We build six-axis picking arms, run them in our own packing halls and pay for their repairs.
We need a hollow-shaft strain wave joint actuator for them, with brake, torque sensing and drive electronics inside: 1,500 a year.

1. Load: 6.5 kg carried half a metre from the axis, in any attitude. That is 32 N m rated and 54 N m peak, at 178 deg/s, with endless turning either way.
2. Supply: 48 V DC, with a motor rated at 200 W. Rated torque at full speed must be usable all shift at 35 °C.
3. Size: within 90 mm diameter and 100 mm length, cable plugs excluded. At most 1.5 kg.
4. A 15 mm bundle of our cables and hoses passes through the middle.
5. Output link: sixteen M3 screws evenly spaced on a 59 mm circle, and four 2.5 mm dowels at the quarters, midway between screws.
6. Fixed link: fitted from the rear, with a 70 mm opening. On a 74 mm circle it has eight M3 screws, at 30° and 45° either side of one diameter, and two 3 mm dowels square to that diameter. We can relieve its face between the screws.
7. With power cut, the joint holds one and a half times the rated load. A two-channel stop input must remove torque.
8. It resolves its output angle to 0.001° straight after power-up, without homing, and reports output torque.
9. It talks over a CAN FD bus that chains from joint to joint.
10. No grease may reach the goods or the motor.
11. Our technicians change worn brake parts from the rear, with the gear set left in place. Each joint comes with a bench rest that holds it level without marking it.
12. Works cost aim: 900 euros. The maker is a precision turning and milling shop. It cannot cut gears or wind motors, and we allow 5,000 euros for dedicated tooling.

## Design

**What half a metre of arm asks of the gear**

The load sets the rating: 6.5 kg × 9.81 × 0.5 m = 32 N m. With the axis upright, the same 32 N m tilts the output bearing. I expect the hardest moment to be a power cut while the load is being lowered, when the brake stops the motor and the arm keeps pushing. I estimate 76 N m on the gear then, still to be tested. Everything in the torque path has to hold that, not just the 54 N m peak.

A hat-type gear set with a 43 mm pitch circle should bear about 70 N m repeated and 143 N m momentarily, to be confirmed by its supplier. It has 200 teeth on the flexspline and 202 on the circular spline. The shop cannot cut gears, so the set is bought matched.

Next, which member stands still? If the flexspline turns, so does a strain gauge on it, and endless rotation then needs slip rings. I clamp the flexspline by its brim and take the output from the circular spline. The gauge on the diaphragm never moves and its wires run straight to the rear. The ratio becomes 202 / 2 = 101, so 3,000 rpm at the motor gives 178 deg/s.

At 70% efficiency the motor must give 32 / (101 × 0.7) = 0.45 N m rated and 0.76 N m peak. A 200 W motor at 3,000 rpm has 0.64 N m continuously, so the peak is for short spells. At 0.132 N m/A it draws 5.8 A, hence two 3.5 A contacts a phase.

**Tubes inside one another**

A motor beside the gear is out: the brim alone is 78 mm across, in a 90 mm limit. So a bought frameless motor sits behind the gear on a hollow shaft.

The 15 mm bundle should not rub on a shaft at 3,000 rpm. A centre tube of 16.8 mm bore and 20 mm outside screws into the output flange and turns with it. The camshaft, bored 21 mm, runs round it with 0.5 mm of air a side. The tube also carries the output angle to the rear. An encoder at the front would need its own board and wires past the gear. At the rear, two magnet rings lie in one plane, 55 mm across for the motor and 34 mm for the output. One board reads both, which saves money as well.

The front motor bearing, 30 × 37 × 4 mm, sits in a nose inside the flexspline. The rear one, 25 × 32 × 4 mm, sits partly inside the end windings. Both use length that is already there. The joint measures 88.2 mm from flange face to tube end.

**Keeping the cam on the gear's axis**

The body could be die-cast, but the die would cost more than the whole tooling allowance. At 1,500 a year I turn short rings from 6061 bar, 80 mm across, and mill the holes. Short rings let me finish the seats that matter in one chucking. In the sensor ring, one bore centres front band and brim, and the front bearing's seat is turned with it. In the housing, stator seat and brake yoke pilot are bored together. Spigots do the centring; two dowels with 0.2 mm of play only clock front band, brim and housing.

One crossed roller bearing, 44 × 68 × 7 mm, carries the output. A steel bearing ring clamps it over a shim picked to suit.

Twelve class 12.9 screws clamp the brim: 27 kN × 0.12 × 35.5 mm = 115 N m. Only the eight M2.5 ones go on into the housing, so that face holds 21 kN × 0.12 × 37 mm = 93 N m. Both exceed 76 N m.

The output flange is 7075. Its M2.5 heads press on 9.3 mm² each, and 2.6 kN there is 280 MPa, about the yield of 6061. The output link's M3 screws pass through the flange into steel threads in the circular spline. At 2 kN each they hold 16 × 2,000 × 0.12 × 29.5 mm = 113 N m.

The camshaft is 42CrMo4, ground between centres. The wave generator is pressed on it with 0.05 mm of interference.

**Stopping without power**

A pin dropped into a toothed wheel would be a cheap brake, but it stops the rotor dead and the gear takes the shock. A friction disc slips at a known torque. Six springs press with 46 N, and at a friction of 0.3 on mean radii of 21.3 and 24 mm the disc holds 0.3 × 46 × 45.3 = 0.63 N m. That is 63 N m at the output.

The yoke is mild steel, because it is both magnet body and rear bearing carrier. Armature and brake plate are laser-cut and ground. Three posts set the 0.2 mm gap. The 96 ohm coil opens on a 48 V pulse at 0.5 A and holds on 0.17 A.

**Wires, grease and the order of building**

Motor, brake and gauge leads stay on the fixed side. They pass rearward through three ways, 120° apart, to keyed plugs. The encoder board and the drive board stand on threaded standoffs under the rear cover. A gap pad takes the transistors' heat into the cover.

A lip seal runs on the circular spline, one on the camshaft and one on the centre tube. O-rings and thread locker close the static joints, and the gauge's lead is potted where it leaves the gear.

Assembly starts in the front band with shim, main bearing, bearing ring and circular spline. Flexspline and sensor ring, with the camshaft already in its front bearing, follow from the rear, and the wave generator is pressed on from the front. Then come rotor, housing with stator, yoke, brake and the motor's encoder ring. Flange, tube, the output's encoder ring, boards and cover finish it.

To change a disc, the joint comes off its fixed link. The cover, the tube's snap ring and the boards come off. Tube, ring carrier and brake plate are unscrewed, and the disc slides off its square. The gear set stays put, but the tube's seal is open meanwhile, and the tube's thread locker has to be broken and renewed.

The bench rest is a milled acetal vee, 39 mm thick, softer than the anodised body. It spans the housing's 23 mm pockets however the joint is rolled.

**Against the brief**

- **Torque and speed:** 178 deg/s is met at 3,000 rpm. Turning is endless either way, as the output has no stop and none of the joint's wires turn with it. By calculation every screwed face holds more than the 76 N m of a power cut. The gear's 70 N m repeated and 143 N m momentary cover 54 and 76 N m, if its supplier confirms them. Motor heating and speed at peak torque, and the main bearing's tilt rating, are to be tested.
- **Supply and duty:** 48 V and 200 W are met. The supply must ramp up or pre-charge, as plugging in live can overstress the gate driver. All-shift duty at 35 °C is missed. The gear takes in 142 W and gives out 100 W, and the bare body cannot shed the 42 W between. It needs the link as a heat sink; otherwise the drive cuts back from 85 °C and stops at 100 °C, whichever thermistor gets there first. By ISO 13732-1 bare metal burns a hand from about 65 °C at a touch of one second, so this cut-back comes 20 °C too late. The drive's limits must come down to 55 °C and 60 °C, which isn't in the model yet. The front band, next to the gear, has no thermistor, and whether it too stays below 65 °C is to be tested. Before release the link's cooling surface must be worked out for these 42 W plus the losses of motor and drive, so that in 35 °C air both thermistors stay below 55 °C, and it may add weight to the arm. The model doesn't have this surface.
- **Size:** met, at 80 mm diameter and 88.2 mm length, against 90 and 100 mm.
- **Mass:** I budget 1.2 kg, and the summed pieces come nearer 1.3 kg. Under 1.5 kg, to be weighed.
- **Passage:** met, 16.8 mm for the 15 mm bundle.
- **Links:** both patterns are met. The rear cap is 68 mm in the 70 mm opening. Eight class 12.9 screws hold 8 × 3.4 kN × 0.10 × 37 mm = about 100 N m, with the friction taken lower than inside the joint, as this face may be oily. The fixed link needs relief over six screw heads.
- **Holding:** to be tested, as it rests on the friction value. By calculation it is 63 N m new; worn to a 0.45 mm gap, spring force falls to 41 N and the hold to 56 N m, against 48 N m. That gap is also the end of what the coil can open when hot.
- **Stop input:** two isolated channels, each with its own gates; to be tested.
- **Angle and torque:** 19 bits is 0.0007°, against 0.001°. The output's nonius ring is absolute within a turn, so it needs no homing. Resolution and torque calibration are to be tested.
- **Bus:** two sockets allow chaining; CAN FD traffic along the arm is to be tested.
- **Grease:** sealed at every exit, to be tested. The sockets stand in open windows, so the boards are not sealed against dust or water.
- **Service and bench rest:** met, though both encoders must be zeroed again after a disc change.
- **Cost:** not costed. Bought parts and machining times must still be priced against the 900 euros, and fixtures against the 5,000 euros for tooling. Turned bar without dies, the bought gear and motor, and one board for both encoders serve it.

design.py (build123d, millimetres) builds the pieces and their assembly, and ends with product, the parts list, where each made piece names the folder of its shop programs. Its other words: bodies: what moves as one, the first standing still; joins: how the copies of a body hold; joints: a tree, each at 0 in the pose drawn; after: joints that move first; stops: copies that meet at the end of a range; couples: gears, screws, belts and cables; springs: their two ends; cables: drawn only; order: each copy with the way it comes from, and how far; show: about six seconds of the product at work; part_of: the larger machine; in_place: wound, tied or threaded where it sits; yearly: how many are made in a year; spec: the ratings, loads, sizes and flows of such a product; drives: what moves each axis; tools: tool points with their payload; unit: two parts of one bought reducer or screw. Part 1 of 2:

FILE: design.py
"""Hollow-shaft strain wave servo joint, size 17, ratio 101, with brake, torque sensor and drive.

Each piece is built along its own z, which points from the output flange to the rear cover.
A name that ends in _AT is a depth behind the flange face. Angles are seen from the rear.
A section lists the corners of a turned piece as (diameter, z) or (diameter, z, chamfer).
"""
import functools
import math

from build123d import *


# Fits
PILOT = 0.01  # mean play of an H7/js6 spigot, off its diameter
TIGHT = 0.02  # light press of the band's and the yoke's spigots, which hold the wave generator on the gear's axis
COVER_PLAY = 0.04  # the cover centres itself on the tube's bearing before its screws are tightened
BOND = 0.04  # glue gap, on the diameter
PRESS = 0.05  # interference of the wave generator and the brake hub, on the diameter
GRIP = 0.016  # interference of a thin bearing's outer ring, on the diameter
JOURNAL_GRIP = 0.01  # mean interference of a k5 journal; the bearing has C3 clearance for it
SEAL_GRIP = 0.15  # oversize of a seal's rubber case
MAIN_GRIP = 0.03  # N7 seat of the main bearing
DOWEL_PLAY = 0.2  # the spigots alone centre band, brim and housing; the dowels clock them
SHIM_T = 0.2  # each shim is picked from 0.1 to 0.4, in steps of 0.02, to suit the measured parts
NIP = 0.03  # its shim leaves the main bearing proud by this, so that the bearing ring clamps it
LIP_GAP = 0.1  # lips and spigots stand clear of their ends by this, so that the screws clamp the faces that matter
EDGE = 0.3  # lead-in and broken edge
PITCH = {2: 0.4, 2.5: 0.45, 3: 0.5}  # metric coarse threads
CLEAR = {2: 2.4, 2.5: 2.9, 3: 3.4}  # clearance holes
RUN_OUT = 1.2  # tap drill beyond a blind thread

# The body, front to rear
BODY_D, BORE_D = 80, 16.8
FLANGE_D, FLANGE_T = 64, 7
RING_AT, RING_T = 9.5, 3.5
BAND_L, SENSOR_L, HOUSING_L, COVER_RIM = 11, 8, 29, 7
BAND_AT = RING_AT + RING_T
SENSOR_AT = BAND_AT + BAND_L
HOUSING_AT = SENSOR_AT + SENSOR_L
COVER_AT = HOUSING_AT + HOUSING_L
SEAM = 0.4  # chamfer at the seams

# Output face: 16 x M3 and 4 dowel holes on one circle
FLANGE_PCD, FLANGE_STEP = 59, 11.25
OUTPUT_ANGLES = [FLANGE_STEP * k for k in range(1, 32, 2)]
NOTCH_ANGLES = [FLANGE_STEP * k for k in range(2, 32, 4)]
PIN_ANGLES = [FLANGE_STEP * k for k in range(0, 32, 8)]
PIN_D = 2.5
RELIEF_D, RELIEF = 52, 0.3
BORE_MOUTH = 0.8
NOTCH_W, FLANGE_NOTCH, RING_NOTCH = 5, 2.6, 2

# Ring and cover screws
RING_PCD = 74
DARK_ANGLES = [0, 90, 180, 270]  # a pocket and a slot go with each
BRIGHT_ANGLES = [a + b for a in DARK_ANGLES for b in (30, 60)]
COVER_ANGLES = [60 * k for k in range(6)]
DOWEL_D, DOWEL_L, DOWEL_ANGLES = 2.5, 12, [-45, 45]  # pressed into the sensor ring, flush with its front rim
DOWEL_HOLE = DOWEL_D + DOWEL_PLAY
BRIGHT_THREAD, COVER_THREAD, DOWEL_DEPTH = 5.5, 6.5, 4.5  # depths
SLOT_W, SLOT_L, SLOT_DEPTH, SLOT_R, SLOT_ANGLE = 6, 2, 2.5, 2, -9
POCKET_L, POCKET_FLOOR_D, POCKET_MOUTH, POCKET_FLOOR, POCKET_R = 23, 74.4, 22, 18, 3.2  # mouth and floor: half angles

# The arm's fixed link slides over the cap and bolts to the rear of the cover's rim, with 8 x M3 of class 12.9 and two dowels
# that go on into the housing. Oiled, the screws alone hold 100 N m; none of the joint's own comes out for it
MOUNT_ANGLES = [a + b for a in (0, 180) for b in (-45, -30, 30, 45)]
MOUNT_THREAD, MOUNT_RUN_OUT, MOUNT_PIN_D, MOUNT_PIN_DEPTH, MOUNT_PIN_ANGLES = 6.5, 1.5, 3, 4, [90, 270]

# Strain wave gear of standard length, with the crossed roller bearing and the seal that its maker supplies to suit
RATIO = 101  # 200 teeth on the fixed flexspline, 202 on the circular spline
MOUTH_AT, CUP_L, TEETH_W, RECESS_AT = 3.5, 23, 9.5, 2.9
SPLINE_D, SPLINE_L, SPLINE_BORE, SPLINE_PILOT, SPLINE_THREAD = 63.5, 7, 43.4, 47, 5.5
SPLINE_PCD, SPLINE_SEAT, MAIN_PILOT, MAIN_PILOT_L = 52, 2.4, 56, 0.8
SPLINE_ANGLES = [a - FLANGE_STEP / 2 for a in OUTPUT_ANGLES]
MAIN_BORE, MAIN_D, MAIN_W, ROLLER_PCD, ROLLER, MAIN_THREAD = 44, 68, 7, 60, 2, 4.5
MAIN_AT = FLANGE_T + SPLINE_L
MAIN_SEAL_D, MAIN_SEAL_W = 67.5, 2.5
BRIM_D, BRIM_BORE, BRIM_T, DIAPHRAGM_T, CUP_WALL = 78, 64, 2, 0.4, 0.3
BRIM_AT = MOUTH_AT + CUP_L
CAM_D, CAM_RISE, CAM_W, CAM_AT, CAM_BORE = 30.3, 0.21, 6.2, 4, 26
WAVE_D, WAVE_RING, WAVE_BALLS = 41.7, 1.1, 23
CUP_BORE = WAVE_D + 2 * CAM_RISE + 0.03
CORD, GROOVE_W, GROOVE_DEPTH, BRIM_ORING = 1, 1.5, 0.75, 66
GROOVE_PCD, FLANGE_GROOVE_D = BRIM_ORING + CORD, SPLINE_PILOT + 2 * GROOVE_DEPTH  # the flange's O-ring seals radially on the spline's spigot
SPIGOT_TIP_D, SPIGOT_CONE_L = 46.3, 0.6  # the cone that opens that O-ring
RING_CORD, RING_GROOVE_W, RING_GROOVE_DEPTH = 0.6, 0.9, 0.45
LEAD_IN = 15  # slope of the cones that open the seals' lips

# Motor, shaft bearings and seals
STATOR_D, STATOR_BORE, STACK_L, WINDING_L, WINDING_D, WINDING_BORE, SLOTS = 57.8, 35, 14, 5.5, 55, 37, 18
ROTOR_D, ROTOR_BORE, ROTOR_L, MAGNET_T, POLES = 34, 27, 16, 1.8, 16
STACK_AT, STATOR_SHOULDER, WINDING_GAP = 37, 0.7, 1
ROTOR_AT = STACK_AT - (ROTOR_L - STACK_L) / 2
FRONT_BORE, FRONT_D, FRONT_AT = 30, 37, 20  # 6706
REAR_BORE, REAR_D, REAR_AT = 25, 32, 54  # 6705
BEARING_W, SEAL_W, SHOULDER_T, WASHER_GAP, REAR_FLOAT = 4, 4, 1, 1, 0.5
OIL_SEAL_AT = FRONT_AT + BEARING_W + SHOULDER_T
FRONT_SEAT, REAR_SEAT, FRONT_JOURNAL, REAR_JOURNAL, CAM_SEAT = FRONT_D - GRIP, REAR_D - GRIP, FRONT_BORE + JOURNAL_GRIP, REAR_BORE - PILOT, CAM_BORE + PRESS
SHAFT_AT, SHAFT_END, SHAFT_BORE, COLLAR_D, COLLAR_T, ROTOR_SHOULDER_D, HUB_BORE = 14.5, 65.5, 21, 32, 0.8, 28, 24
CLIP_GROOVE_D, CLIP_GROOVE_W, CLIP_D, CLIP_T = 23.9, 1.3, 27.4, 1.2  # DIN 471 groove
SNAP_GROOVE_D, SNAP_GROOVE_W, SNAP_BORE, SNAP_T = 38.1, 0.8, 34.2, 0.75  # spiral retaining ring for a 37 bore

# The centre tube screws into the flange from the rear, M19 x 0.5, and runs in a 6704 in the cover
TUBE_D, TUBE_AT, TUBE_BEARING_D, TUBE_SLOT_W, TUBE_SLOT_DEPTH = 20, 1.5, 27, 3, 1.2
TUBE_THREAD, TUBE_PITCH, TUBE_THREAD_L, TUBE_NOSE_L, THREAD_RELIEF, THREAD_RELIEF_D = 19, 0.5, 4, 5, 1, 19.2
TUBE_FIT, TUBE_BOSS_D, TUBE_BOSS_END = TUBE_D - PILOT, 24, 10
TUBE_GROOVE_D, TUBE_CLIP_D, TUBE_FLOAT = 19.2, 22.7, 0.5  # the 6704 floats between the cover's shoulder and a snap ring on the tube

# Sensor ring and torque gauge
NOSE_D, NOSE_AT, HOUSING_PILOT_D = 40.5, 18, 68
SENSOR_FLOOR = BRIM_AT + BRIM_T - SENSOR_AT
SENSOR_WALL = STACK_AT - WINDING_L - WINDING_GAP - SENSOR_AT
HOUSING_PILOT_L = SENSOR_L - SENSOR_WALL - LIP_GAP
FOIL_BORE, FOIL_D, FOIL_T, FOIL_LEAD_R, FOIL_LEAD_PITCH, THIN_WIRE = 46, 60, 0.15, 29.2, 1.4, 0.6
WINDOW_L, WINDOW_W, CHANNEL_END, CHANNEL_W, CHANNEL_R = 10, 4, 32.6, 10, 3  # both let the gauge's plug through

# Three cable ways through the brake and the encoder board
WAY_ANGLES = MOTOR_WAY, BRAKE_WAY, SENSOR_WAY = 0, 120, 240
WAY_W, WAY_R, YOKE_WAY_FLOOR, ARMATURE_WAY_FLOOR, WAY_FLOOR, LEAD_R = 13, 2, 25.5, 27, 29, 31.2

# Six springs close the brake with 46 N: at a friction of 0.3 it holds 0.63 N m, twice the rated load, and a power cut
# while that load is lowered puts 76 N m on the gear. The 24 V coil opens it on a 48 V pulse of 0.1 s, hot and worn
# to a gap of 0.45 too
YOKE_D, YOKE_T, YOKE_NOSE_D, YOKE_NOSE_L = 69, 5.8, 35, 4.5
YOKE_AT = STACK_AT + STACK_L + WINDING_L + WINDING_GAP
YOKE_PCD, YOKE_NOTCH, YOKE_THREAD = 63, 2.7, 6
YOKE_ANGLES = [a + b for a in WAY_ANGLES for b in (45, 75)]
COIL_BORE, COIL_D, COIL_DEPTH, COIL_LEAD_W, COIL_LEAD_DEPTH = 37, 49, 4.3, 3, 2.5
BRAKE_PCD, AIR_GAP = 57, 0.2
POST_ANGLES = [a + 60 for a in WAY_ANGLES]
SPRING_ANGLES = [a + b for a in WAY_ANGLES for b in (30, 90)]
SPRING_D, SPRING_WIRE, SPRING_COILS, SPRING_FREE, SPRING_POCKET_D, SPRING_POCKET = 3.6, 0.45, 4, 7, 3.9, 4.5
SPRING_L = SPRING_POCKET + AIR_GAP
ARMATURE_D, ARMATURE_T, ARMATURE_BORE, DISC_T, DISC_D, PLATE_D, PLATE_T, PLATE_BORE = 63, 1.5, 33, 1.5, 52, 64, 2, 44
ARMATURE_AT = YOKE_AT + YOKE_T + AIR_GAP
DISC_AT = ARMATURE_AT + ARMATURE_T
PLATE_AT = DISC_AT + DISC_T
POST_D, POST_BORE, POST_PLAY, POST_SEAT_D, POST_SEAT = 4, 2.2, 0.4, 4.05, 1.5
POST_L = POST_SEAT + AIR_GAP + ARMATURE_T + DISC_T
SINK_D = 4.5  # ISO 10642 M2
HUB_AT, HUB_L, HUB_D, SQUARE, SQUARE_D, SQUARE_L, CORNER_L, SQUARE_PLAY = 61, 5.8, 31, 27, 32, 3.3, 3, 0.15

# Boards
BOARD_D, BOARD_BORE, BOARD_PCD, BOARD_HOLE, ENCODER_BOARD_T, DRIVE_BOARD_T = 64.4, 21, 59.5, 2.2, 1, 1.6
BOARD_ANGLES = [a + 90 for a in WAY_ANGLES]
STANDOFF_AF, STANDOFF_L, STANDOFF_THREAD = 3, 4, 3
ENCODER_BOARD_AT = PLATE_AT + PLATE_T + STANDOFF_L
ENCODER_FACE_AT = ENCODER_BOARD_AT + ENCODER_BOARD_T
DRIVE_BOARD_AT = ENCODER_FACE_AT + STANDOFF_L
DRIVE_FACE_AT = DRIVE_BOARD_AT + DRIVE_BOARD_T

# Encoders: two nonius rings in one plane, each with the tracks that its chip's Hall rows ask for.
# Motor: iC-MU, 64 pairs of 1.28 poles on 52.15, 20 bit. Output: iC-MU150, 32 pairs of 1.5 poles on 30.56, 19 bit.
# The gap is set from the standoffs' ends: by a shim under the motor ring's carrier, and by a gauge as the output ring's hub is bonded
MOTOR_PAIRS, MOTOR_POLE, OUTPUT_PAIRS, OUTPUT_POLE, TRACK_PITCH = 64, 1.28, 32, 1.5, 3.6
MOTOR_MASTER_R, OUTPUT_MASTER_R = MOTOR_PAIRS * MOTOR_POLE / math.pi, OUTPUT_PAIRS * OUTPUT_POLE / math.pi
MOTOR_TRACK_D, MOTOR_TRACK_BORE, OUTPUT_TRACK_D, OUTPUT_TRACK_BORE = 55, 42, 34, TUBE_FIT + BOND
CHIP_W, CHIP_T, CHIP_GAP, TRACK_T, BACKING_T = 5, 0.9, 0.4, 1.2, 1
CHIPS = {"Motor": (MOTOR_MASTER_R - TRACK_PITCH / 2, 150), "Output": (OUTPUT_MASTER_R - TRACK_PITCH / 2, 180)}  # radius, angle
TRACK_AT = ENCODER_BOARD_AT - CHIP_T - CHIP_GAP - TRACK_T
CARRIER_AT = HUB_AT + HUB_L + SHIM_T
CARRIER_BORE, CARRIER_RECESS_D, CARRIER_WEB, CARRIER_SPIGOT = 22.4, 35.5, 1.5, 1.2
CARRIER_PCD, CARRIER_ANGLES, CARRIER_THREAD = 28, [45 + 90 * k for k in range(4)], 3
ENCODER_HUB_D, ENCODER_HUB_L = 21.6, 4

# Rear cap and what lies in it
CAP_D, CAP_BORE, CAP_L, CAP_WALL, CAP_SHOULDER, CAP_SLOPE, COVER_RECESS, BOSS_D = 68, 65.2, 23.5, 1.8, 18.5, 0.6, 4.5, 31
CAP_FLOOR = CAP_L - CAP_WALL
BOSS_END = CAP_FLOOR + BEARING_W + SHOULDER_T
BULK_R, BULK_ANGLES, BULK_ROOM = 26, [36, 308], 8  # the bus capacitors hang in notches of the encoder board
CHOKE_R, CHOKE_ANGLE, CHOKE_ROOM, CHOKE_RECESS = 19, 123, 8, 0.9  # the step-down converter's choke stands under a recess in the cap
FET_W, FET_T, FET_ROWS, FET_PITCH = 3.3, 1, (15.2, 21), 5.2
FETS = [(x, k * FET_PITCH) for k in (-1, 0, 1) for x in FET_ROWS]
PAD_L, PAD_W, PAD_SQUEEZE = 8.5, 15, 0.4
PAD_AT = DRIVE_FACE_AT + FET_T - PAD_SQUEEZE
PORTS = {  # radius, angle, width, depth and height of the sockets in the cap
    "power": (22.5, 60, 10.2, 5.2, 9),
    "bus in": (23, 149, 7, 4.3, 4.1),
    "bus out": (23, 177, 7, 4.3, 4.1),
    "usb": (20.5, 206, 7.6, 2.9, 5.2),
    "sto": (23, 237, 8.3, 4.3, 4.1),
    "io": (23, 273, 10.8, 4.3, 4.1),
}
PORT_PLAY, PORT_R, POWER_PITCH, POWER_HOLE = 0.7, 1.6, 5, 2.8
LEAD_WAYS = {MOTOR_WAY: 8, BRAKE_WAY: 2, SENSOR_WAY: 5}  # contacts of the 1.5 mm Pico-Lock sockets
LOCK_R, LOCK_PITCH, LOCK_L, LOCK_H, LOCK_EARS, PLUG_L, PLUG_H, PLUG_OUT = 22.4, 1.5, 6, 2, 5.2, 6, 1.4, 2
MATE_R, MATE_ANGLE, MATE_W, MATE_SOCKET_H, MATE_BASE, MATE_RIB = 26, 180, 4.6, 2.3, 0.7, 2  # DF12 stacking connector

# Vee stand, and how the joint lies in it
STAND_W, STAND_T, STAND_H, STAND_AT, AXIS_Z, VEE_R = 124, 39, 68, 17.5, 81, 6.5  # it reaches past the pockets, however the joint is rolled
BODY_ROLL, FLANGE_ROLL = 171.5, 79
VEE_TIP = AXIS_Z - BODY_D / 2 * math.sqrt(2)

UP = (Align.CENTER, Align.CENTER, Align.MIN)
DOWN = (Align.CENTER, Align.CENTER, Align.MAX)

RAMP = 0.5 / math.tan(math.radians(LEAD_IN))  # length of a lead-in for each mm of diameter

GROOVE_Z, THREAD_END, RELIEF_END = FLANGE_T - GROOVE_W, TUBE_AT + TUBE_THREAD_L, TUBE_AT + THREAD_RELIEF
FLANGE_SECTION = [
    (BORE_D, RELIEF, BORE_MOUTH), (RELIEF_D - 2 * RELIEF, RELIEF), (RELIEF_D, 0), (FLANGE_D, 0, EDGE), (FLANGE_D, FLANGE_T, EDGE),
    (FLANGE_GROOVE_D, FLANGE_T, 0.2), (FLANGE_GROOVE_D, GROOVE_Z), (SPLINE_PILOT, GROOVE_Z, 0.2), (SPLINE_PILOT, RECESS_AT), (TUBE_BOSS_D, RECESS_AT),
    (TUBE_BOSS_D, TUBE_BOSS_END, EDGE), (TUBE_D, TUBE_BOSS_END, EDGE), (TUBE_D, THREAD_END), (TUBE_THREAD, THREAD_END), (TUBE_THREAD, TUBE_AT), (BORE_D, TUBE_AT)]
TUBE_L, TUBE_RAMP_END = COVER_AT + BOSS_END + 0.5 - TUBE_AT, TUBE_NOSE_L + RAMP * (TUBE_D - TUBE_THREAD)
TUBE_SECTION = [
    (BORE_D, 0), (TUBE_THREAD, 0, 0.4), (TUBE_THREAD, TUBE_NOSE_L), (TUBE_FIT, TUBE_RAMP_END), (TUBE_FIT, TUBE_L, 0.5), (BORE_D, TUBE_L, EDGE)]
TUBE_CLIP_Z = COVER_AT + CAP_FLOOR - TUBE_FLOAT - CLIP_T - TUBE_AT
MAIN_SEAT = MAIN_D - MAIN_GRIP
RING_SECTION = [
    (MAIN_SEAL_D, 0, EDGE), (BODY_D, 0, SEAM), (BODY_D, RING_T, 0.2), (MAIN_SEAT - BOND, RING_T), (MAIN_SEAT - BOND, MAIN_AT + NIP - RING_AT, 0.2),
    (SPLINE_D + 1, MAIN_AT + NIP - RING_AT), (SPLINE_D + 1, MAIN_SEAL_W), (MAIN_SEAL_D, MAIN_SEAL_W)]
LIP_Z, BRIM_Z, SHIM_Z, RING_GROOVE_D = BAND_L - LIP_GAP, BRIM_AT - BAND_AT, MAIN_AT + MAIN_W + SHIM_T - BAND_AT, MAIN_D + 2 * RING_GROOVE_W
BAND_SECTION = [
    (RING_GROOVE_D, 0), (BODY_D, 0, 0.2), (BODY_D, LIP_Z, 0.2), (BRIM_D + TIGHT, LIP_Z), (BRIM_D + TIGHT, BRIM_Z, EDGE), (BRIM_BORE, BRIM_Z),
    (BRIM_BORE, SHIM_Z), (MAIN_SEAT, SHIM_Z), (MAIN_SEAT, RING_GROOVE_DEPTH, 0.1), (RING_GROOVE_D, RING_GROOVE_DEPTH)]
NOSE_Z, SNAP_Z, SEAL_Z = NOSE_AT - SENSOR_AT, FRONT_AT - SENSOR_AT, OIL_SEAL_AT - SENSOR_AT
SENSOR_SECTION = [
    (FRONT_SEAT, NOSE_Z, EDGE), (NOSE_D, NOSE_Z, EDGE), (NOSE_D, SENSOR_FLOOR), (BRIM_D, SENSOR_FLOOR), (BRIM_D, 0, EDGE),
    (BODY_D, 0, SEAM), (BODY_D, SENSOR_L, EDGE), (HOUSING_PILOT_D, SENSOR_L, 0.2), (HOUSING_PILOT_D, SENSOR_WALL),
    (FRONT_D, SENSOR_WALL, 0.5), (FRONT_D, SEAL_Z), (FRONT_D - 2, SEAL_Z), (FRONT_D - 2, SEAL_Z - SHOULDER_T), (FRONT_SEAT, SEAL_Z - SHOULDER_T)]
YOKE_Z, STATOR_SEAT_D = YOKE_AT - HOUSING_AT, STATOR_D + BOND
HOUSING_SECTION = [
    (STATOR_D - 2 * STATOR_SHOULDER, -HOUSING_PILOT_L), (HOUSING_PILOT_D - PILOT, -HOUSING_PILOT_L, EDGE), (HOUSING_PILOT_D - PILOT, 0),
    (BODY_D, 0, SEAM), (BODY_D, HOUSING_L, EDGE), (YOKE_D, HOUSING_L, EDGE), (YOKE_D, YOKE_Z), (STATOR_SEAT_D, YOKE_Z, 0.5),
    (STATOR_SEAT_D, STACK_AT - HOUSING_AT), (STATOR_D - 2 * STATOR_SHOULDER, STACK_AT - HOUSING_AT)]
COVER_PILOT = YOKE_D + TIGHT + COVER_PLAY
COVER_SECTION = [
    (COVER_PILOT, 0, EDGE), (BODY_D, 0, SEAM), (BODY_D, COVER_RIM, 1), (CAP_D, COVER_RIM), (CAP_D, CAP_SHOULDER), (CAP_D - 2 * CAP_SLOPE * (CAP_L - CAP_SHOULDER), CAP_L),
    (BOSS_D, CAP_L), (BOSS_D, BOSS_END, EDGE), (TUBE_BEARING_D - 2, BOSS_END), (TUBE_BEARING_D - 2, CAP_FLOOR + BEARING_W),
    (TUBE_BEARING_D - GRIP, CAP_FLOOR + BEARING_W), (TUBE_BEARING_D - GRIP, CAP_FLOOR, EDGE), (CAP_BORE - 2 * CAP_SLOPE * (CAP_FLOOR - CAP_SHOULDER), CAP_FLOOR),
    (CAP_BORE, CAP_SHOULDER), (CAP_BORE, COVER_RECESS, EDGE), (COVER_PILOT, COVER_RECESS)]
SHAFT_L, CAM_SEAT_L, COLLAR_Z, ROTOR_Z = SHAFT_END - SHAFT_AT, FRONT_AT + LIP_GAP - SHAFT_AT, FRONT_AT + BEARING_W - SHAFT_AT, ROTOR_AT - SHAFT_AT
SHAFT_RAMP_Z, JOURNAL_Z, HUB_Z = ROTOR_Z - RAMP * (FRONT_BORE - ROTOR_SHOULDER_D), REAR_AT - REAR_FLOAT - SHAFT_AT, HUB_AT - SHAFT_AT
CLIP_Z = REAR_AT + BEARING_W + WASHER_GAP - SHAFT_AT
CLIP_GROOVE_Z = CLIP_Z + CLIP_T - CLIP_GROOVE_W
SHAFT_SECTION = [
    (SHAFT_BORE, 0, EDGE), (CAM_SEAT, 0, 0.5), (CAM_SEAT, CAM_SEAT_L), (FRONT_JOURNAL, CAM_SEAT_L, EDGE), (FRONT_JOURNAL, COLLAR_Z), (COLLAR_D, COLLAR_Z),
    (COLLAR_D, COLLAR_Z + COLLAR_T), (FRONT_BORE, COLLAR_Z + COLLAR_T), (FRONT_BORE, SHAFT_RAMP_Z), (ROTOR_SHOULDER_D, ROTOR_Z), (ROTOR_BORE - BOND, ROTOR_Z),
    (ROTOR_BORE - BOND, JOURNAL_Z, 0.5), (REAR_JOURNAL, JOURNAL_Z), (REAR_JOURNAL, HUB_Z), (HUB_BORE + PRESS, HUB_Z), (HUB_BORE + PRESS, SHAFT_L, EDGE), (SHAFT_BORE, SHAFT_L, EDGE)]
SEAT_Z = REAR_AT - YOKE_AT
YOKE_SECTION = [
    (REAR_D - 3, -YOKE_NOSE_L), (YOKE_NOSE_D, -YOKE_NOSE_L, EDGE), (YOKE_NOSE_D, 0), (YOKE_D + TIGHT, 0, 0.5), (YOKE_D + TIGHT, YOKE_T, EDGE),
    (REAR_SEAT, YOKE_T, EDGE), (REAR_SEAT, SEAT_Z), (REAR_D - 3, SEAT_Z)]
BRAKE_HUB_SECTION = [(HUB_BORE, 0, EDGE), (HUB_D, 0, EDGE), (HUB_D, HUB_L - CORNER_L), (SQUARE_D, HUB_L - CORNER_L), (SQUARE_D, HUB_L, 0.2), (HUB_BORE, HUB_L, 0.2)]
TRACK_Z = TRACK_AT - CARRIER_AT
CARRIER_SECTION = [
    (CARRIER_BORE, -CARRIER_SPIGOT), (HUB_BORE - PILOT, -CARRIER_SPIGOT, 0.2), (HUB_BORE - PILOT, 0), (PLATE_BORE - 1, 0, EDGE), (PLATE_BORE - 1, TRACK_Z - BACKING_T),
    (MOTOR_TRACK_D, TRACK_Z - BACKING_T), (MOTOR_TRACK_D, TRACK_Z), (MOTOR_TRACK_BORE - BOND, TRACK_Z), (MOTOR_TRACK_BORE - BOND, TRACK_Z + BACKING_T, EDGE),
    (CARRIER_RECESS_D, TRACK_Z + BACKING_T), (CARRIER_RECESS_D, CARRIER_WEB), (CARRIER_BORE, CARRIER_WEB)]
ENCODER_HUB_SECTION = [
    (OUTPUT_TRACK_BORE, 0, EDGE), (ENCODER_HUB_D, 0), (ENCODER_HUB_D, ENCODER_HUB_L - BACKING_T), (OUTPUT_TRACK_D, ENCODER_HUB_L - BACKING_T),
    (OUTPUT_TRACK_D, ENCODER_HUB_L), (OUTPUT_TRACK_BORE, ENCODER_HUB_L)]
POST_SECTION = [(POST_BORE, 0), (POST_D, 0, 0.15), (POST_D, POST_L, 0.15), (POST_BORE, POST_L)]


def outline(corners):
    """The (radius, z) points of a section, with its chamfers."""
    plain = [(c[0] / 2, c[1]) for c in corners]
    points = []
    for k, corner in enumerate(corners):
        here = plain[k]
        if len(corner) == 2:
            points.append(here)
            continue
        for other in (plain[k - 1], plain[(k + 1) % len(plain)]):
            part = corner[2] / math.dist(here, other)
            points.append(tuple(a + (b - a) * part for a, b in zip(here, other)))
    return points


def section(corners):
    with BuildSketch(Plane.XZ) as sketch:
        with BuildLine():
            Polyline(outline(corners), close=True)
        make_face()
    return sketch.sketch


def annulus(bore, d, length, z=0, edge=0):
    """The section of a plain ring."""
    return section([(*corner, edge) if edge else corner for corner in ((bore, z), (d, z), (d, z + length), (bore, z + length))])


def o_ring_groove(pcd, z=0):
    return annulus(pcd - GROOVE_W, pcd + GROOVE_W, GROOVE_DEPTH, z)


def polar(radius, angle):
    return radius * math.cos(math.radians(angle)), radius * math.sin(math.radians(angle))


def around(pcd, angles, z=0):
    """Places on a pitch circle, each with its x pointing outward."""
    return [Rot(0, 0, a) * Pos(pcd / 2, 0, z) for a in angles]


def holes(d, pcd, angles, z=0):
    with BuildSketch(Plane.XY.offset(z)) as sketch:
        with Locations(around(pcd, angles)):
            Circle(d / 2)
    return sketch.sketch


def notches(width, pcd, angles, z=0):
    """Round-bottomed notches from a pitch circle out through the rim."""
    with BuildSketch(Plane.XY.offset(z)) as sketch:
        with Locations(around(pcd + 2 * width, angles)):
            SlotCenterToCenter(2 * width, width)
    return sketch.sketch


def ways(floor):
    """The three cable ways in a rim."""
    with BuildSketch() as sketch:
        with Locations(around(2 * floor + 2 * WAY_W, WAY_ANGLES)):
            RectangleRounded(2 * WAY_W, WAY_W, WAY_R)
    return sketch.sketch


def tapped(d, pcd, angles, z, depth, run_out=RUN_OUT):
    """Blind threads in the face at z, with the tap drill's run-out; a negative depth runs toward the front."""
    with BuildPart() as tool:
        extrude(holes(d, pcd, angles, z), depth)
        extrude(holes(d - PITCH[d], pcd, angles, z), depth + math.copysign(run_out, depth))
    return tool.part


def oval(d):
    """The wave generator's oval about a mean diameter, long along x."""
    with BuildSketch() as sketch:
        Ellipse(d / 2 + CAM_RISE, d / 2 - CAM_RISE)
    return sketch.sketch


def pocket_outline():
    """One housing pocket: a floor about the axis between two flared sides."""
    floor, mouth = Vector(polar(POCKET_FLOOR_D / 2, POCKET_FLOOR)), Vector(polar(BODY_D / 2, POCKET_MOUTH))
    out = floor + (mouth - floor) * 2
    with BuildSketch() as sketch:
        with BuildLine():
            ThreePointArc((floor.X, -floor.Y), (POCKET_FLOOR_D / 2, 0), floor)
            Polyline(floor, out, (BODY_D, out.Y), (BODY_D, -out.Y), (out.X, -out.Y), (floor.X, -floor.Y))
        make_face()
        fillet(sketch.vertices().group_by(Axis.X)[0], POCKET_R)
    return sketch.sketch


def port_outline(name):
    radius, angle, width, depth, _ = PORTS[name]
    with BuildSketch() as sketch:
        with Locations(around(2 * radius, [angle])):
            RectangleRounded(depth + 2 * PORT_PLAY, width + 2 * PORT_PLAY, PORT_R)
    return sketch.sketch


def square_outline(play=0):
    """The brake hub's square, with turned corners."""
    with BuildSketch() as sketch:
        Rectangle(SQUARE + play, SQUARE + play)
        Circle(SQUARE_D / 2 + 2 * play, mode=Mode.INTERSECT)
        if play:
            fillet(sketch.vertices(), 2)
    return sketch.sketch


def window_outline(z=0):
    with BuildSketch(Plane.XY.offset(z)) as sketch:
        with Locations(around(2 * FOIL_LEAD_R, [SENSOR_WAY])):
            SlotOverall(WINDOW_L, WINDOW_W, rotation=90)
    return sketch.sketch


# ---- Made pieces


def make_output_flange():
    with BuildPart() as part:
        revolve(section(FLANGE_SECTION), Axis.Z)
        revolve(annulus(BORE_D, THREAD_RELIEF_D, THREAD_RELIEF, TUBE_AT), Axis.Z, mode=Mode.SUBTRACT)
        extrude(notches(NOTCH_W, FLANGE_PCD, NOTCH_ANGLES), FLANGE_NOTCH, mode=Mode.SUBTRACT)
        for d, angles in ((CLEAR[3], OUTPUT_ANGLES), (CLEAR[2.5], NOTCH_ANGLES), (PIN_D, PIN_ANGLES)):
            extrude(holes(d, FLANGE_PCD, angles), FLANGE_T, mode=Mode.SUBTRACT)
    return part.part


def make_centre_tube():
    """A key in the slots of its rear end screws it in, and takes it out with the output encoder's ring."""
    with BuildPart() as part:
        revolve(section(TUBE_SECTION), Axis.Z)
        revolve(annulus(TUBE_GROOVE_D, TUBE_CLIP_D, CLIP_GROOVE_W, TUBE_CLIP_Z), Axis.Z, mode=Mode.SUBTRACT)
        with Locations((0, 0, TUBE_L)):
            Box(2 * TUBE_D, TUBE_SLOT_W, TUBE_SLOT_DEPTH, align=DOWN, mode=Mode.SUBTRACT)
    return part.part


def make_bearing_ring():
    """Clamps the main bearing's outer ring and holds its seal."""
    with BuildPart() as part:
        revolve(section(RING_SECTION), Axis.Z)
        extrude(notches(NOTCH_W, RING_PCD, DARK_ANGLES + BRIGHT_ANGLES), RING_NOTCH, mode=Mode.SUBTRACT)
        for d, angles in ((CLEAR[2.5], BRIGHT_ANGLES), (CLEAR[2], DARK_ANGLES), (DOWEL_D, DOWEL_ANGLES)):
            extrude(holes(d, RING_PCD, angles), RING_T, mode=Mode.SUBTRACT)
    return part.part


def make_front_band():
    """Seats the main bearing and clamps the flexspline's brim; the slots let a blade part it from the sensor ring."""
    with BuildPart() as part:
        revolve(section(BAND_SECTION), Axis.Z)
        for d, angles in ((CLEAR[2.5], BRIGHT_ANGLES + DARK_ANGLES), (DOWEL_HOLE, DOWEL_ANGLES)):
            extrude(holes(d, RING_PCD, angles), BRIM_Z, mode=Mode.SUBTRACT)
        extrude(notches(DOWEL_HOLE, RING_PCD, DOWEL_ANGLES, LIP_Z), BRIM_Z - LIP_Z, mode=Mode.SUBTRACT)  # the dowels stand in open notches of the spigot
        with BuildSketch(Plane.XY.offset(BAND_L - SLOT_L)):
            with Locations(around(BODY_D, [a + SLOT_ANGLE for a in DARK_ANGLES])):
                RectangleRounded(2 * SLOT_DEPTH, SLOT_W, SLOT_R)
        extrude(amount=BRIM_Z, mode=Mode.SUBTRACT)
    return part.part


def make_bearing_shim():
    with BuildPart() as part:
        revolve(annulus(BRIM_BORE, MAIN_D - 0.4, SHIM_T), Axis.Z)
    return part.part


def make_sensor_ring():
    """The wall between gear and motor. One bore centres band and brim; its nose carries the front bearing inside the flexspline."""
    with BuildPart() as part:
        revolve(section(SENSOR_SECTION), Axis.Z)
        revolve(annulus(FRONT_BORE, SNAP_GROOVE_D, SNAP_GROOVE_W, SNAP_Z - SNAP_GROOVE_W), Axis.Z, mode=Mode.SUBTRACT)
        revolve(o_ring_groove(GROOVE_PCD, SENSOR_FLOOR), Axis.Z, mode=Mode.SUBTRACT)
        for d, angles in ((CLEAR[2.5], BRIGHT_ANGLES), (2, DARK_ANGLES), (DOWEL_D, DOWEL_ANGLES)):
            extrude(holes(d, RING_PCD, angles), SENSOR_L, mode=Mode.SUBTRACT)
        extrude(window_outline(), SENSOR_WALL, mode=Mode.SUBTRACT)  # for the gauge's lead
    return part.part


def make_motor_housing():
    with BuildPart() as part:
        revolve(section(HOUSING_SECTION), Axis.Z)
        for angle in DARK_ANGLES:
            extrude(Rot(0, 0, angle) * pocket_outline(), POCKET_L, dir=(0, 0, 1), mode=Mode.SUBTRACT)
        add(tapped(2.5, RING_PCD, BRIGHT_ANGLES, 0, BRIGHT_THREAD), mode=Mode.SUBTRACT)
        add(tapped(2.5, RING_PCD, COVER_ANGLES, HOUSING_L, -COVER_THREAD), mode=Mode.SUBTRACT)
        add(tapped(2.5, YOKE_PCD, YOKE_ANGLES, YOKE_Z, -YOKE_THREAD), mode=Mode.SUBTRACT)
        add(tapped(3, RING_PCD, MOUNT_ANGLES, HOUSING_L, -MOUNT_THREAD, MOUNT_RUN_OUT), mode=Mode.SUBTRACT)
        extrude(holes(MOUNT_PIN_D, RING_PCD, MOUNT_PIN_ANGLES, HOUSING_L), -MOUNT_PIN_DEPTH, mode=Mode.SUBTRACT)
        extrude(holes(DOWEL_HOLE, RING_PCD, DOWEL_ANGLES), DOWEL_DEPTH, mode=Mode.SUBTRACT)
        with BuildSketch(Plane.XY.offset(YOKE_Z)):  # channel for the gauge's lead
            with Locations(around(2 * CHANNEL_END - CHANNEL_W, [SENSOR_WAY])):
                RectangleRounded(CHANNEL_W, CHANNEL_W, CHANNEL_R)
        extrude(amount=-YOKE_Z - HOUSING_PILOT_L, mode=Mode.SUBTRACT)
    return part.part


def make_rear_cover():
    # The sockets stand in open windows, so the gear is sealed and the boards are not
    with BuildPart() as part:
        revolve(section(COVER_SECTION), Axis.Z)
        for d, angles in ((CLEAR[2.5], COVER_ANGLES), (CLEAR[3], MOUNT_ANGLES), (MOUNT_PIN_D, MOUNT_PIN_ANGLES)):
            extrude(holes(d, RING_PCD, angles), COVER_RIM, mode=Mode.SUBTRACT)
        for name in PORTS:  # windows for the sockets
            extrude(Pos(0, 0, CAP_FLOOR) * port_outline(name), CAP_WALL, mode=Mode.SUBTRACT)
        extrude(holes(CHOKE_ROOM, 2 * CHOKE_R, [CHOKE_ANGLE], CAP_FLOOR), CHOKE_RECESS, mode=Mode.SUBTRACT)
    return part.part


def make_camshaft():
    """Hollow motor shaft. The wave generator's cam is pressed on its front end, and clamps the front bearing against the collar."""
    with BuildPart() as part:
        revolve(section(SHAFT_SECTION), Axis.Z)
        revolve(annulus(CLIP_GROOVE_D, FRONT_BORE, CLIP_GROOVE_W, CLIP_GROOVE_Z), Axis.Z, mode=Mode.SUBTRACT)
    return part.part


def make_brake_yoke():
    """Rear bearing carrier and the brake's magnet body."""
    with BuildPart() as part:
        revolve(section(YOKE_SECTION), Axis.Z)
        revolve(annulus(COIL_BORE, COIL_D, COIL_DEPTH, YOKE_T - COIL_DEPTH), Axis.Z, mode=Mode.SUBTRACT)
        extrude(ways(YOKE_WAY_FLOOR), YOKE_T, mode=Mode.SUBTRACT)
        with Locations(around(COIL_D, WAY_ANGLES, YOKE_T)):
            Box(2 * COIL_LEAD_W, COIL_LEAD_W, COIL_LEAD_DEPTH, align=DOWN, mode=Mode.SUBTRACT)
        extrude(notches(NOTCH_W, YOKE_PCD, YOKE_ANGLES, YOKE_T), -YOKE_NOTCH, mode=Mode.SUBTRACT)
        extrude(holes(SPRING_POCKET_D, BRAKE_PCD, SPRING_ANGLES, YOKE_T), -SPRING_POCKET, mode=Mode.SUBTRACT)
        extrude(holes(POST_SEAT_D, BRAKE_PCD, POST_ANGLES, YOKE_T), -POST_SEAT, mode=Mode.SUBTRACT)
        for d, pcd, angles in ((CLEAR[2.5], YOKE_PCD, YOKE_ANGLES), (2, BRAKE_PCD, POST_ANGLES)):
            extrude(holes(d, pcd, angles), YOKE_T, mode=Mode.SUBTRACT)
    return part.part


def make_armature():
    with BuildPart() as part:
        revolve(annulus(ARMATURE_BORE, ARMATURE_D, ARMATURE_T), Axis.Z)
        extrude(ways(ARMATURE_WAY_FLOOR), ARMATURE_T, mode=Mode.SUBTRACT)
        extrude(notches(POST_D + POST_PLAY, BRAKE_PCD, POST_ANGLES), ARMATURE_T, mode=Mode.SUBTRACT)
    return part.part


def make_friction_disc():
    with BuildPart() as part:
        Cylinder(DISC_D / 2, DISC_T, align=UP)
        extrude(square_outline(SQUARE_PLAY), DISC_T, mode=Mode.SUBTRACT)
    return part.part


def make_brake_plate():
    with BuildPart() as part:
        revolve(annulus(PLATE_BORE, PLATE_D, PLATE_T), Axis.Z)
        extrude(ways(WAY_FLOOR), PLATE_T, mode=Mode.SUBTRACT)
        with Locations(around(BRAKE_PCD, POST_ANGLES, PLATE_T)):
            CounterSinkHole(POST_BORE / 2, SINK_D / 2, counter_sink_angle=90)
        extrude(holes(2, BOARD_PCD, BOARD_ANGLES), PLATE_T, mode=Mode.SUBTRACT)
    return part.part


def make_brake_post():
    with BuildPart() as part:
        revolve(section(POST_SECTION), Axis.Z)
    return part.part


def make_brake_spring():
    with BuildPart() as part:
        revolve(annulus(SPRING_D - 2 * SPRING_WIRE, SPRING_D, SPRING_L), Axis.Z)
    return part.part


def make_brake_hub():
    """Drives the friction disc by its square; a worn disc slides off to the rear."""
    with BuildPart() as part:
        revolve(section(BRAKE_HUB_SECTION), Axis.Z)
        with BuildSketch(Plane.XY.offset(HUB_L)):
            Circle(SQUARE_D)
            Rectangle(SQUARE, SQUARE, mode=Mode.SUBTRACT)
        extrude(amount=-SQUARE_L, mode=Mode.SUBTRACT)
        add(tapped(2, CARRIER_PCD, CARRIER_ANGLES, HUB_L, -CARRIER_THREAD), mode=Mode.SUBTRACT)
    return part.part


def make_ring_carrier():
    """Carries the motor encoder's ring, and is screwed to the brake hub."""
    with BuildPart() as part:
        revolve(section(CARRIER_SECTION), Axis.Z)
        with Locations(around(CARRIER_PCD, CARRIER_ANGLES, CARRIER_WEB)):
            CounterSinkHole(POST_BORE / 2, SINK_D / 2, counter_sink_angle=90)
    return part.part


def make_carrier_shim():
    with BuildPart() as part:
        revolve(annulus(HUB_BORE + 0.2, SQUARE_D, SHIM_T), Axis.Z)
        extrude(holes(POST_BORE, CARRIER_PCD, CARRIER_ANGLES), SHIM_T, mode=Mode.SUBTRACT)
    return part.part


def make_encoder_hub():
    with BuildPart() as part:
        revolve(section(ENCODER_HUB_SECTION), Axis.Z)
    return part.part


def make_encoder_board():
    with BuildPart() as part:
        revolve(annulus(BOARD_BORE, BOARD_D, ENCODER_BOARD_T), Axis.Z)
        extrude(ways(WAY_FLOOR), ENCODER_BOARD_T, mode=Mode.SUBTRACT)
        extrude(notches(BULK_ROOM, 2 * BULK_R, BULK_ANGLES), ENCODER_BOARD_T, mode=Mode.SUBTRACT)
        extrude(holes(BOARD_HOLE, BOARD_PCD, BOARD_ANGLES), ENCODER_BOARD_T, mode=Mode.SUBTRACT)
    return part.part


def make_drive_board():
    with BuildPart() as part:
        revolve(annulus(BOARD_BORE, BOARD_D, DRIVE_BOARD_T), Axis.Z)
        extrude(holes(BOARD_HOLE, BOARD_PCD, BOARD_ANGLES), DRIVE_BOARD_T, mode=Mode.SUBTRACT)
        with Locations(around(2 * PORTS["power"][0], [PORTS["power"][1]], DRIVE_BOARD_T)):
            with GridLocations(0, POWER_PITCH, 1, 2):
                Hole(POWER_HOLE / 2)
    return part.part


def make_vee_stand():
    with BuildPart() as part:
        with BuildSketch() as face:
            half = STAND_H - VEE_TIP
            Polygon((-STAND_W / 2, 0), (STAND_W / 2, 0), (STAND_W / 2, STAND_H), (half, STAND_H), (0, VEE_TIP), (-half, STAND_H), (-STAND_W / 2, STAND_H), align=None)
            fillet(face.vertices().sort_by_distance((0, VEE_TIP, 0))[0], VEE_R)
        extrude(amount=STAND_T)
    return part.part


# ---- Bought pieces


def make_flexspline():
    front, teeth_d, cup_d = -CUP_L, SPLINE_BORE - 0.1, CUP_BORE + 2 * CUP_WALL
    with BuildPart() as part:
        revolve(section([
            (CUP_BORE, front), (teeth_d, front), (teeth_d, front + TEETH_W), (cup_d, front + TEETH_W + 1), (cup_d, 0, 0.5), (BRIM_D - PILOT, 0, 0.4),
            (BRIM_D - PILOT, BRIM_T), (BRIM_BORE, BRIM_T), (BRIM_BORE, DIAPHRAGM_T), (CUP_BORE, DIAPHRAGM_T, 0.7)]), Axis.Z)
        revolve(o_ring_groove(GROOVE_PCD), Axis.Z, mode=Mode.SUBTRACT)
        for d, angles in ((CLEAR[2.5], BRIGHT_ANGLES + DARK_ANGLES), (DOWEL_HOLE, DOWEL_ANGLES)):
            extrude(holes(d, RING_PCD, angles), BRIM_T, mode=Mode.SUBTRACT)
    return part.part


def make_circular_spline():
    """Its rear lip centres it on the main bearing, and its front spigot centres the flange. Its rear cone opens the main seal."""
    front, back, lip = MOUTH_AT - FLANGE_T, SPLINE_L - 0.5, SPLINE_L + MAIN_PILOT_L - LIP_GAP
    with BuildPart() as part:
        revolve(section([
            (SPLINE_BORE, front), (SPIGOT_TIP_D, front), (SPLINE_PILOT - PILOT, front + SPIGOT_CONE_L), (SPLINE_PILOT - PILOT, 0),
            (SPLINE_D, 0, EDGE), (SPLINE_D, back - 0.8 * RAMP), (SPLINE_D - 0.8, back),
            (ROLLER_PCD - 1, back), (ROLLER_PCD - 1, lip), (MAIN_PILOT, lip), (MAIN_PILOT, SPLINE_L), (SPLINE_BORE, SPLINE_L)]), Axis.Z)
        for d, angles in ((3, OUTPUT_ANGLES), (2.5, NOTCH_ANGLES), (PIN_D, PIN_ANGLES)):
            extrude(holes(d, FLANGE_PCD, angles), SPLINE_THREAD, mode=Mode.SUBTRACT)
        extrude(holes(CLEAR[2], SPLINE_PCD, SPLINE_ANGLES), SPLINE_L, mode=Mode.SUBTRACT)
        extrude(holes(4.1, SPLINE_PCD, SPLINE_ANGLES), SPLINE_SEAT, mode=Mode.SUBTRACT)
    return part.part


def make_wave_generator():
    """The flexible ball bearing on its cam, which the gear's maker grinds true to its bore."""
    middle, ball = (CAM_D + WAVE_D) / 4, (WAVE_D - CAM_D) / 2 - 2 * WAVE_RING + 0.5
    with BuildPart() as part:
        for d, mode in ((WAVE_D, Mode.ADD), (WAVE_D - 2 * WAVE_RING, Mode.SUBTRACT), (CAM_D + 2 * WAVE_RING, Mode.ADD), (CAM_D, Mode.SUBTRACT)):
            extrude(oval(d), CAM_W, mode=mode)
        revolve(section([(CAM_BORE, 0, 0.5), (COLLAR_D, 0), (COLLAR_D, FRONT_AT - CAM_AT), (CAM_BORE, FRONT_AT - CAM_AT, EDGE)]), Axis.Z)
        turns = [2 * math.pi * (k + 0.5) / WAVE_BALLS for k in range(WAVE_BALLS)]
        with Locations([Pos((middle + CAM_RISE) * math.cos(t), (middle - CAM_RISE) * math.sin(t), CAM_W / 2) * Rot(0, 0, math.degrees(t) + 90) for t in turns]):
            Sphere(ball / 2)
    return part.part

def make_main_bearing_inner():
    d, z = ROLLER_PCD - 0.6, MAIN_W / 2
    with BuildPart() as part:
        revolve(section([
            (MAIN_BORE, 0, EDGE), (MAIN_PILOT - PILOT, 0, 0.2), (MAIN_PILOT - PILOT, MAIN_PILOT_L), (d, MAIN_PILOT_L), (d, z - ROLLER + 0.3),
            (ROLLER_PCD - 2 * ROLLER, z), (d, z + ROLLER - 0.3), (d, MAIN_W), (MAIN_BORE, MAIN_W, EDGE)]), Axis.Z)
        extrude(holes(2, SPLINE_PCD, SPLINE_ANGLES), MAIN_THREAD, mode=Mode.SUBTRACT)
    return part.part


def make_main_bearing_outer():
    d, z = ROLLER_PCD + 0.6, MAIN_W / 2
    with BuildPart() as part:
        revolve(section([
            (d, 0), (MAIN_D, 0, 0.5), (MAIN_D, MAIN_W, 0.5), (d, MAIN_W), (d, z + ROLLER - 0.03), (ROLLER_PCD, z + ROLLER - 0.03),
            (ROLLER_PCD - 2 * ROLLER + 0.06, z), (ROLLER_PCD, z - ROLLER + 0.03), (d, z - ROLLER + 0.03)]), Axis.Z)
    return part.part


def raceway(d):
    return [(d, BEARING_W / 2 - 0.7), (d - 0.8, BEARING_W / 2), (d, BEARING_W / 2 + 0.7)]


def inner_ring(bore):
    with BuildPart() as part:
        revolve(section([(bore, 0, 0.45), (bore + 2.4, 0), *raceway(bore + 2.4), (bore + 2.4, BEARING_W), (bore, BEARING_W, 0.45)]), Axis.Z)
    return part.part


def outer_ring(bore, d):
    """With its balls and seals, which lie a little under the faces."""
    with BuildPart() as part:
        revolve(section([
            (bore + 2.46, 0.3), (d - 2.4, 0.3), (d - 2.4, 0), (d, 0, 0.45), (d, BEARING_W, 0.45), (d - 2.4, BEARING_W),
            (d - 2.4, BEARING_W - 0.3), (bore + 2.46, BEARING_W - 0.3), *raceway(bore + 2.46)[::-1]]), Axis.Z)
    return part.part


def lip_seal(bore, d, width):
    """A shaft seal as fitted, with its back at z = 0."""
    deep = d - bore
    with BuildPart() as part:
        revolve(section([
            (bore + 0.2 * deep, 0), (d + SEAL_GRIP, 0, 0.4), (d + SEAL_GRIP, width, 0.4), (d - 0.3 * deep, width), (d - 0.3 * deep, 0.3 * width), (bore + 0.45 * deep, 0.3 * width),
            (bore + 0.3 * deep, 0.9 * width), (bore, 0.85 * width), (bore, 0.65 * width)]), Axis.Z)
    return part.part


def o_ring(bore, cord=CORD):
    with BuildPart() as part:
        Torus((bore + cord) / 2, cord / 2)
    return part.part


def plain_ring(bore, d, length):
    with BuildPart() as part:
        revolve(annulus(bore, d, length), Axis.Z)
    return part.part


def make_stator():
    """The lamination stack from z = 0, with a coil on each tooth."""
    with BuildPart() as part:
        revolve(annulus(STATOR_BORE, STATOR_D, STACK_L), Axis.Z)
        with PolarLocations(STATOR_BORE / 2, SLOTS, 180 / SLOTS):
            Box(1.6, 1, STACK_L, align=UP, mode=Mode.SUBTRACT)
        with BuildSketch(Plane.YZ.offset(WINDING_BORE / 2)) as coil:
            with Locations((0, STACK_L / 2)):
                RectangleRounded(6, STACK_L + 2 * WINDING_L - 2, 2.5)
        with PolarLocations(0, SLOTS):
            add(extrude(coil.sketch, (WINDING_D - WINDING_BORE) / 2 - 0.3, mode=Mode.PRIVATE))
        revolve(annulus(WINDING_BORE + 6, WINDING_D, 1.5, STACK_L + WINDING_L - 1.5), Axis.Z)  # ring that joins the coils
    return part.part


def make_rotor():
    with BuildPart() as part:
        revolve(section([(ROTOR_BORE, 0, 0.2), (ROTOR_D, 0), (ROTOR_D, ROTOR_L), (ROTOR_BORE, ROTOR_L, 0.5)]), Axis.Z)
        with PolarLocations(ROTOR_D / 2, POLES):
            Box(2 * MAGNET_T, 0.8, ROTOR_L, align=UP, mode=Mode.SUBTRACT)
    return part.part


def make_wave_washer():
    thick, wide, steps = 0.25, 1.1, 8
    lift = (WASHER_GAP + 0.2 - thick) / 2
    with BuildPart() as part:
        for wave in range(3):
            cuts = []
            for k in range(steps + 1):
                plane = Plane.XZ.rotated((0, 0, 120 * (wave + k / steps)))
                with BuildSketch(plane, mode=Mode.PRIVATE) as cut:
                    with Locations((REAR_BORE / 2 + 0.1 + wide / 2, WASHER_GAP / 2 + lift * math.cos(2 * math.pi * k / steps))):
                        Rectangle(wide, thick)
                cuts.append(cut.sketch)
            loft(cuts)
    return part.part


def make_retaining_ring():
    with BuildPart() as part:
        revolve(annulus(CLIP_GROOVE_D, CLIP_D, CLIP_T), Axis.Z, 340)
    return part.part


def make_tube_retaining_ring():
    with BuildPart() as part:
        revolve(annulus(TUBE_GROOVE_D, TUBE_CLIP_D, CLIP_T), Axis.Z, 340)
    return part.part


def make_bearing_retainer():
    with BuildPart() as part:
        revolve(annulus(SNAP_BORE, SNAP_GROOVE_D, SNAP_T), Axis.Z, 340)
    return part.part


def make_standoff():
    """Its hexagon stands on z = 0, with the stud below."""
    with BuildPart() as part:
        with BuildSketch():
            RegularPolygon(STANDOFF_AF / 2, 6, major_radius=False, rotation=30)
        extrude(amount=STANDOFF_L)
        revolve(section([(0, -STANDOFF_THREAD), (2, -STANDOFF_THREAD, 0.2), (2, 0), (0, 0)]), Axis.Z)
        with Locations((0, 0, STANDOFF_L)):
            Hole(1, STANDOFF_THREAD)
    return part.part


def block(x, y, z):
    with BuildPart() as part:
        Box(x, y, z, align=UP)
    return part.part


def port_socket(name, pins, pitch, pin_d):
    """An upright socket in the cap: a keyed shell round a row of pins."""
    _, _, width, depth, height = PORTS[name]
    with BuildPart() as part:
        with BuildSketch():
            RectangleRounded(depth, width, depth / 6)
        extrude(amount=height)
        with BuildSketch(Plane.XY.offset(height)) as mouth:
            Rectangle(depth - 1.2, width - 1.2)
            chamfer(mouth.vertices().group_by(Axis.X)[0], depth / 5)
            with GridLocations(0, pitch, 1, pins):
                Circle(pin_d / 2, mode=Mode.SUBTRACT)
        extrude(amount=-0.7 * height, mode=Mode.SUBTRACT)
    return part.part


def plug_outline(way):
    """Across a plug, at its outer end; two bevels key it."""
    with BuildSketch(Plane.YZ.offset(LOCK_L / 2 + PLUG_OUT)) as sketch:
        with Locations((0, -LOCK_H / 2)):
            Rectangle((LEAD_WAYS[way] - 1) * LOCK_PITCH + LOCK_EARS / 2, PLUG_H)
        chamfer(sketch.vertices().group_by(Axis.Y)[0], 0.5)
    return sketch.sketch


def lead_socket(way):
    """A side-entry socket under a board at z = 0, its mouth toward +x."""
    with BuildPart() as part:
        Box(LOCK_L, (LEAD_WAYS[way] - 1) * LOCK_PITCH + LOCK_EARS, LOCK_H, align=DOWN)
        extrude(plug_outline(way), -PLUG_L, mode=Mode.SUBTRACT)
    return part.part


def lead_plug(way):
    with BuildPart() as part:
        extrude(plug_outline(way), -PLUG_L)
    return part.part


def make_stack_socket():
    with BuildPart() as part:
        Box(MATE_W, MATE_W, MATE_SOCKET_H, align=UP)
        with Locations((0, 0, MATE_BASE)):
            Box(MATE_RIB, 2 * MATE_RIB, MATE_SOCKET_H, align=UP, mode=Mode.SUBTRACT)
    return part.part


def make_stack_header():
    with BuildPart() as part:
        Box(MATE_W, MATE_W, STANDOFF_L - MATE_SOCKET_H, align=DOWN)
        Box(MATE_RIB, 2 * MATE_RIB, STANDOFF_L - MATE_BASE, align=DOWN)
    return part.part


def make_lead_potting():
    """Seals the gauge's wires in their window, and keeps the grease from the motor."""
    with BuildPart() as part:
        extrude(window_outline(), SENSOR_WALL - SENSOR_FLOOR)
        with Locations(around(2 * FOIL_LEAD_R, [SENSOR_WAY], SENSOR_WALL)):
            with GridLocations(0, FOIL_LEAD_PITCH, 1, LEAD_WAYS[SENSOR_WAY]):
                Hole(THIN_WIRE / 2 + 0.05)
    return part.part


@functools.cache
def screw(d, length, kind="cap"):
    """ISO 4762, ISO 7045 or ISO 10642, with its shank toward -z."""
    head, high, key = {2: (3.8, 2, 1.5), 2.5: (4.5, 2.5, 2)}[d]
    shank = [(0, -length), (d, -length, 0.12 * d)]
    heads = {
        "cap": [(d, 0), (head, 0), (head, high, 0.1 * d), (0, high)],
        "pan": [(d, 0), (2 * d, 0), (2 * d, 0.36 * d), (1.2 * d, 0.8 * d), (0, 0.8 * d)],
        "sunk": [(d, (d - SINK_D) / 2), (SINK_D, 0), (0, 0)]}
    top = heads[kind][-1][1]
    with BuildPart() as part:
        revolve(section(shank + heads[kind]), Axis.Z)
        with BuildSketch(Plane.XY.offset(top)):
            if kind == "pan":
                Rectangle(d, d / 4)
                Rectangle(d / 4, d)
            else:
                RegularPolygon((key if kind == "cap" else 1.3) / 2, 6, major_radius=False)
        extrude(amount=-(0.55 if kind == "cap" else 0.44) * d, mode=Mode.SUBTRACT)
    return part.part


def make_bright_screw():
    return screw(2.5, 25)


def make_dark_screw():
    return screw(2, 20)


def make_cover_screw():
    return screw(2.5, 12)


def make_flange_screw():
    return screw(2.5, 8)


def make_spline_screw():
    return screw(2, 8)


def make_yoke_screw():
    return screw(2.5, 8)


def make_plate_screw():
    return screw(2, 10, "sunk")


def make_carrier_screw():
    return screw(2, 4, "sunk")


def make_board_screw():
    return screw(2, 4, "pan")


def make_gear_dowel():
    with BuildPart() as part:
        revolve(section([(0, 0), (DOWEL_D, 0, 0.25), (DOWEL_D, DOWEL_L, 0.25), (0, DOWEL_L)]), Axis.Z)
    return part.part


def make_flange_o_ring():
    return o_ring(SPLINE_PILOT)


def make_brim_o_ring():
    return o_ring(BRIM_ORING)


def make_ring_o_ring():
    return o_ring(MAIN_D, RING_CORD)


def make_main_seal():
    return lip_seal(SPLINE_D, MAIN_SEAL_D, MAIN_SEAL_W)


def make_tube_seal():
    return lip_seal(TUBE_FIT, CAM_BORE, SEAL_W)


def make_oil_seal():
    return lip_seal(FRONT_BORE, FRONT_D, SEAL_W)


def make_front_bearing_inner():
    return inner_ring(FRONT_BORE)


def make_front_bearing_outer():
    return outer_ring(FRONT_BORE, FRONT_D)


def make_rear_bearing_inner():
    return inner_ring(REAR_BORE)


def make_rear_bearing_outer():
    return outer_ring(REAR_BORE, REAR_D)


def make_tube_bearing_inner():
    return inner_ring(TUBE_D)


def make_tube_bearing_outer():
    return outer_ring(TUBE_D, TUBE_BEARING_D)


def make_torque_gauge():
    return plain_ring(FOIL_BORE, FOIL_D, FOIL_T)


def make_brake_coil():
    return plain_ring(COIL_BORE + 0.2, COIL_D - 0.2, COIL_DEPTH - 0.3)


def make_motor_encoder_ring():
    return plain_ring(MOTOR_TRACK_BORE, MOTOR_TRACK_D, TRACK_T)


def make_output_encoder_ring():
    return plain_ring(OUTPUT_TRACK_BORE, OUTPUT_TRACK_D, TRACK_T)


def make_motor_encoder_chip():
    return block(CHIP_W, CHIP_W, CHIP_T)


def make_output_encoder_chip():
    return block(CHIP_W, CHIP_W, CHIP_T)


def make_mosfet():
    return block(FET_W, FET_W, FET_T)


def make_thermal_pad():
    return block(PAD_L, PAD_W, COVER_AT + CAP_FLOOR - PAD_AT)


def make_power_socket():
    return port_socket("power", 2, POWER_PITCH, 2)


def make_bus_socket():
    return port_socket("bus in", 3, 1.25, 0.4)


def make_usb_socket():
    return port_socket("usb", 5, 0.65, 0.4)


def make_sto_socket():
    return port_socket("sto", 4, 1.25, 0.4)


def make_io_socket():
    return port_socket("io", 6, 1.25, 0.4)


def make_motor_socket():
    return lead_socket(MOTOR_WAY)


def make_motor_plug():
    return lead_plug(MOTOR_WAY)


def make_brake_socket():
    return lead_socket(BRAKE_WAY)


def make_brake_plug():
    return lead_plug(BRAKE_WAY)
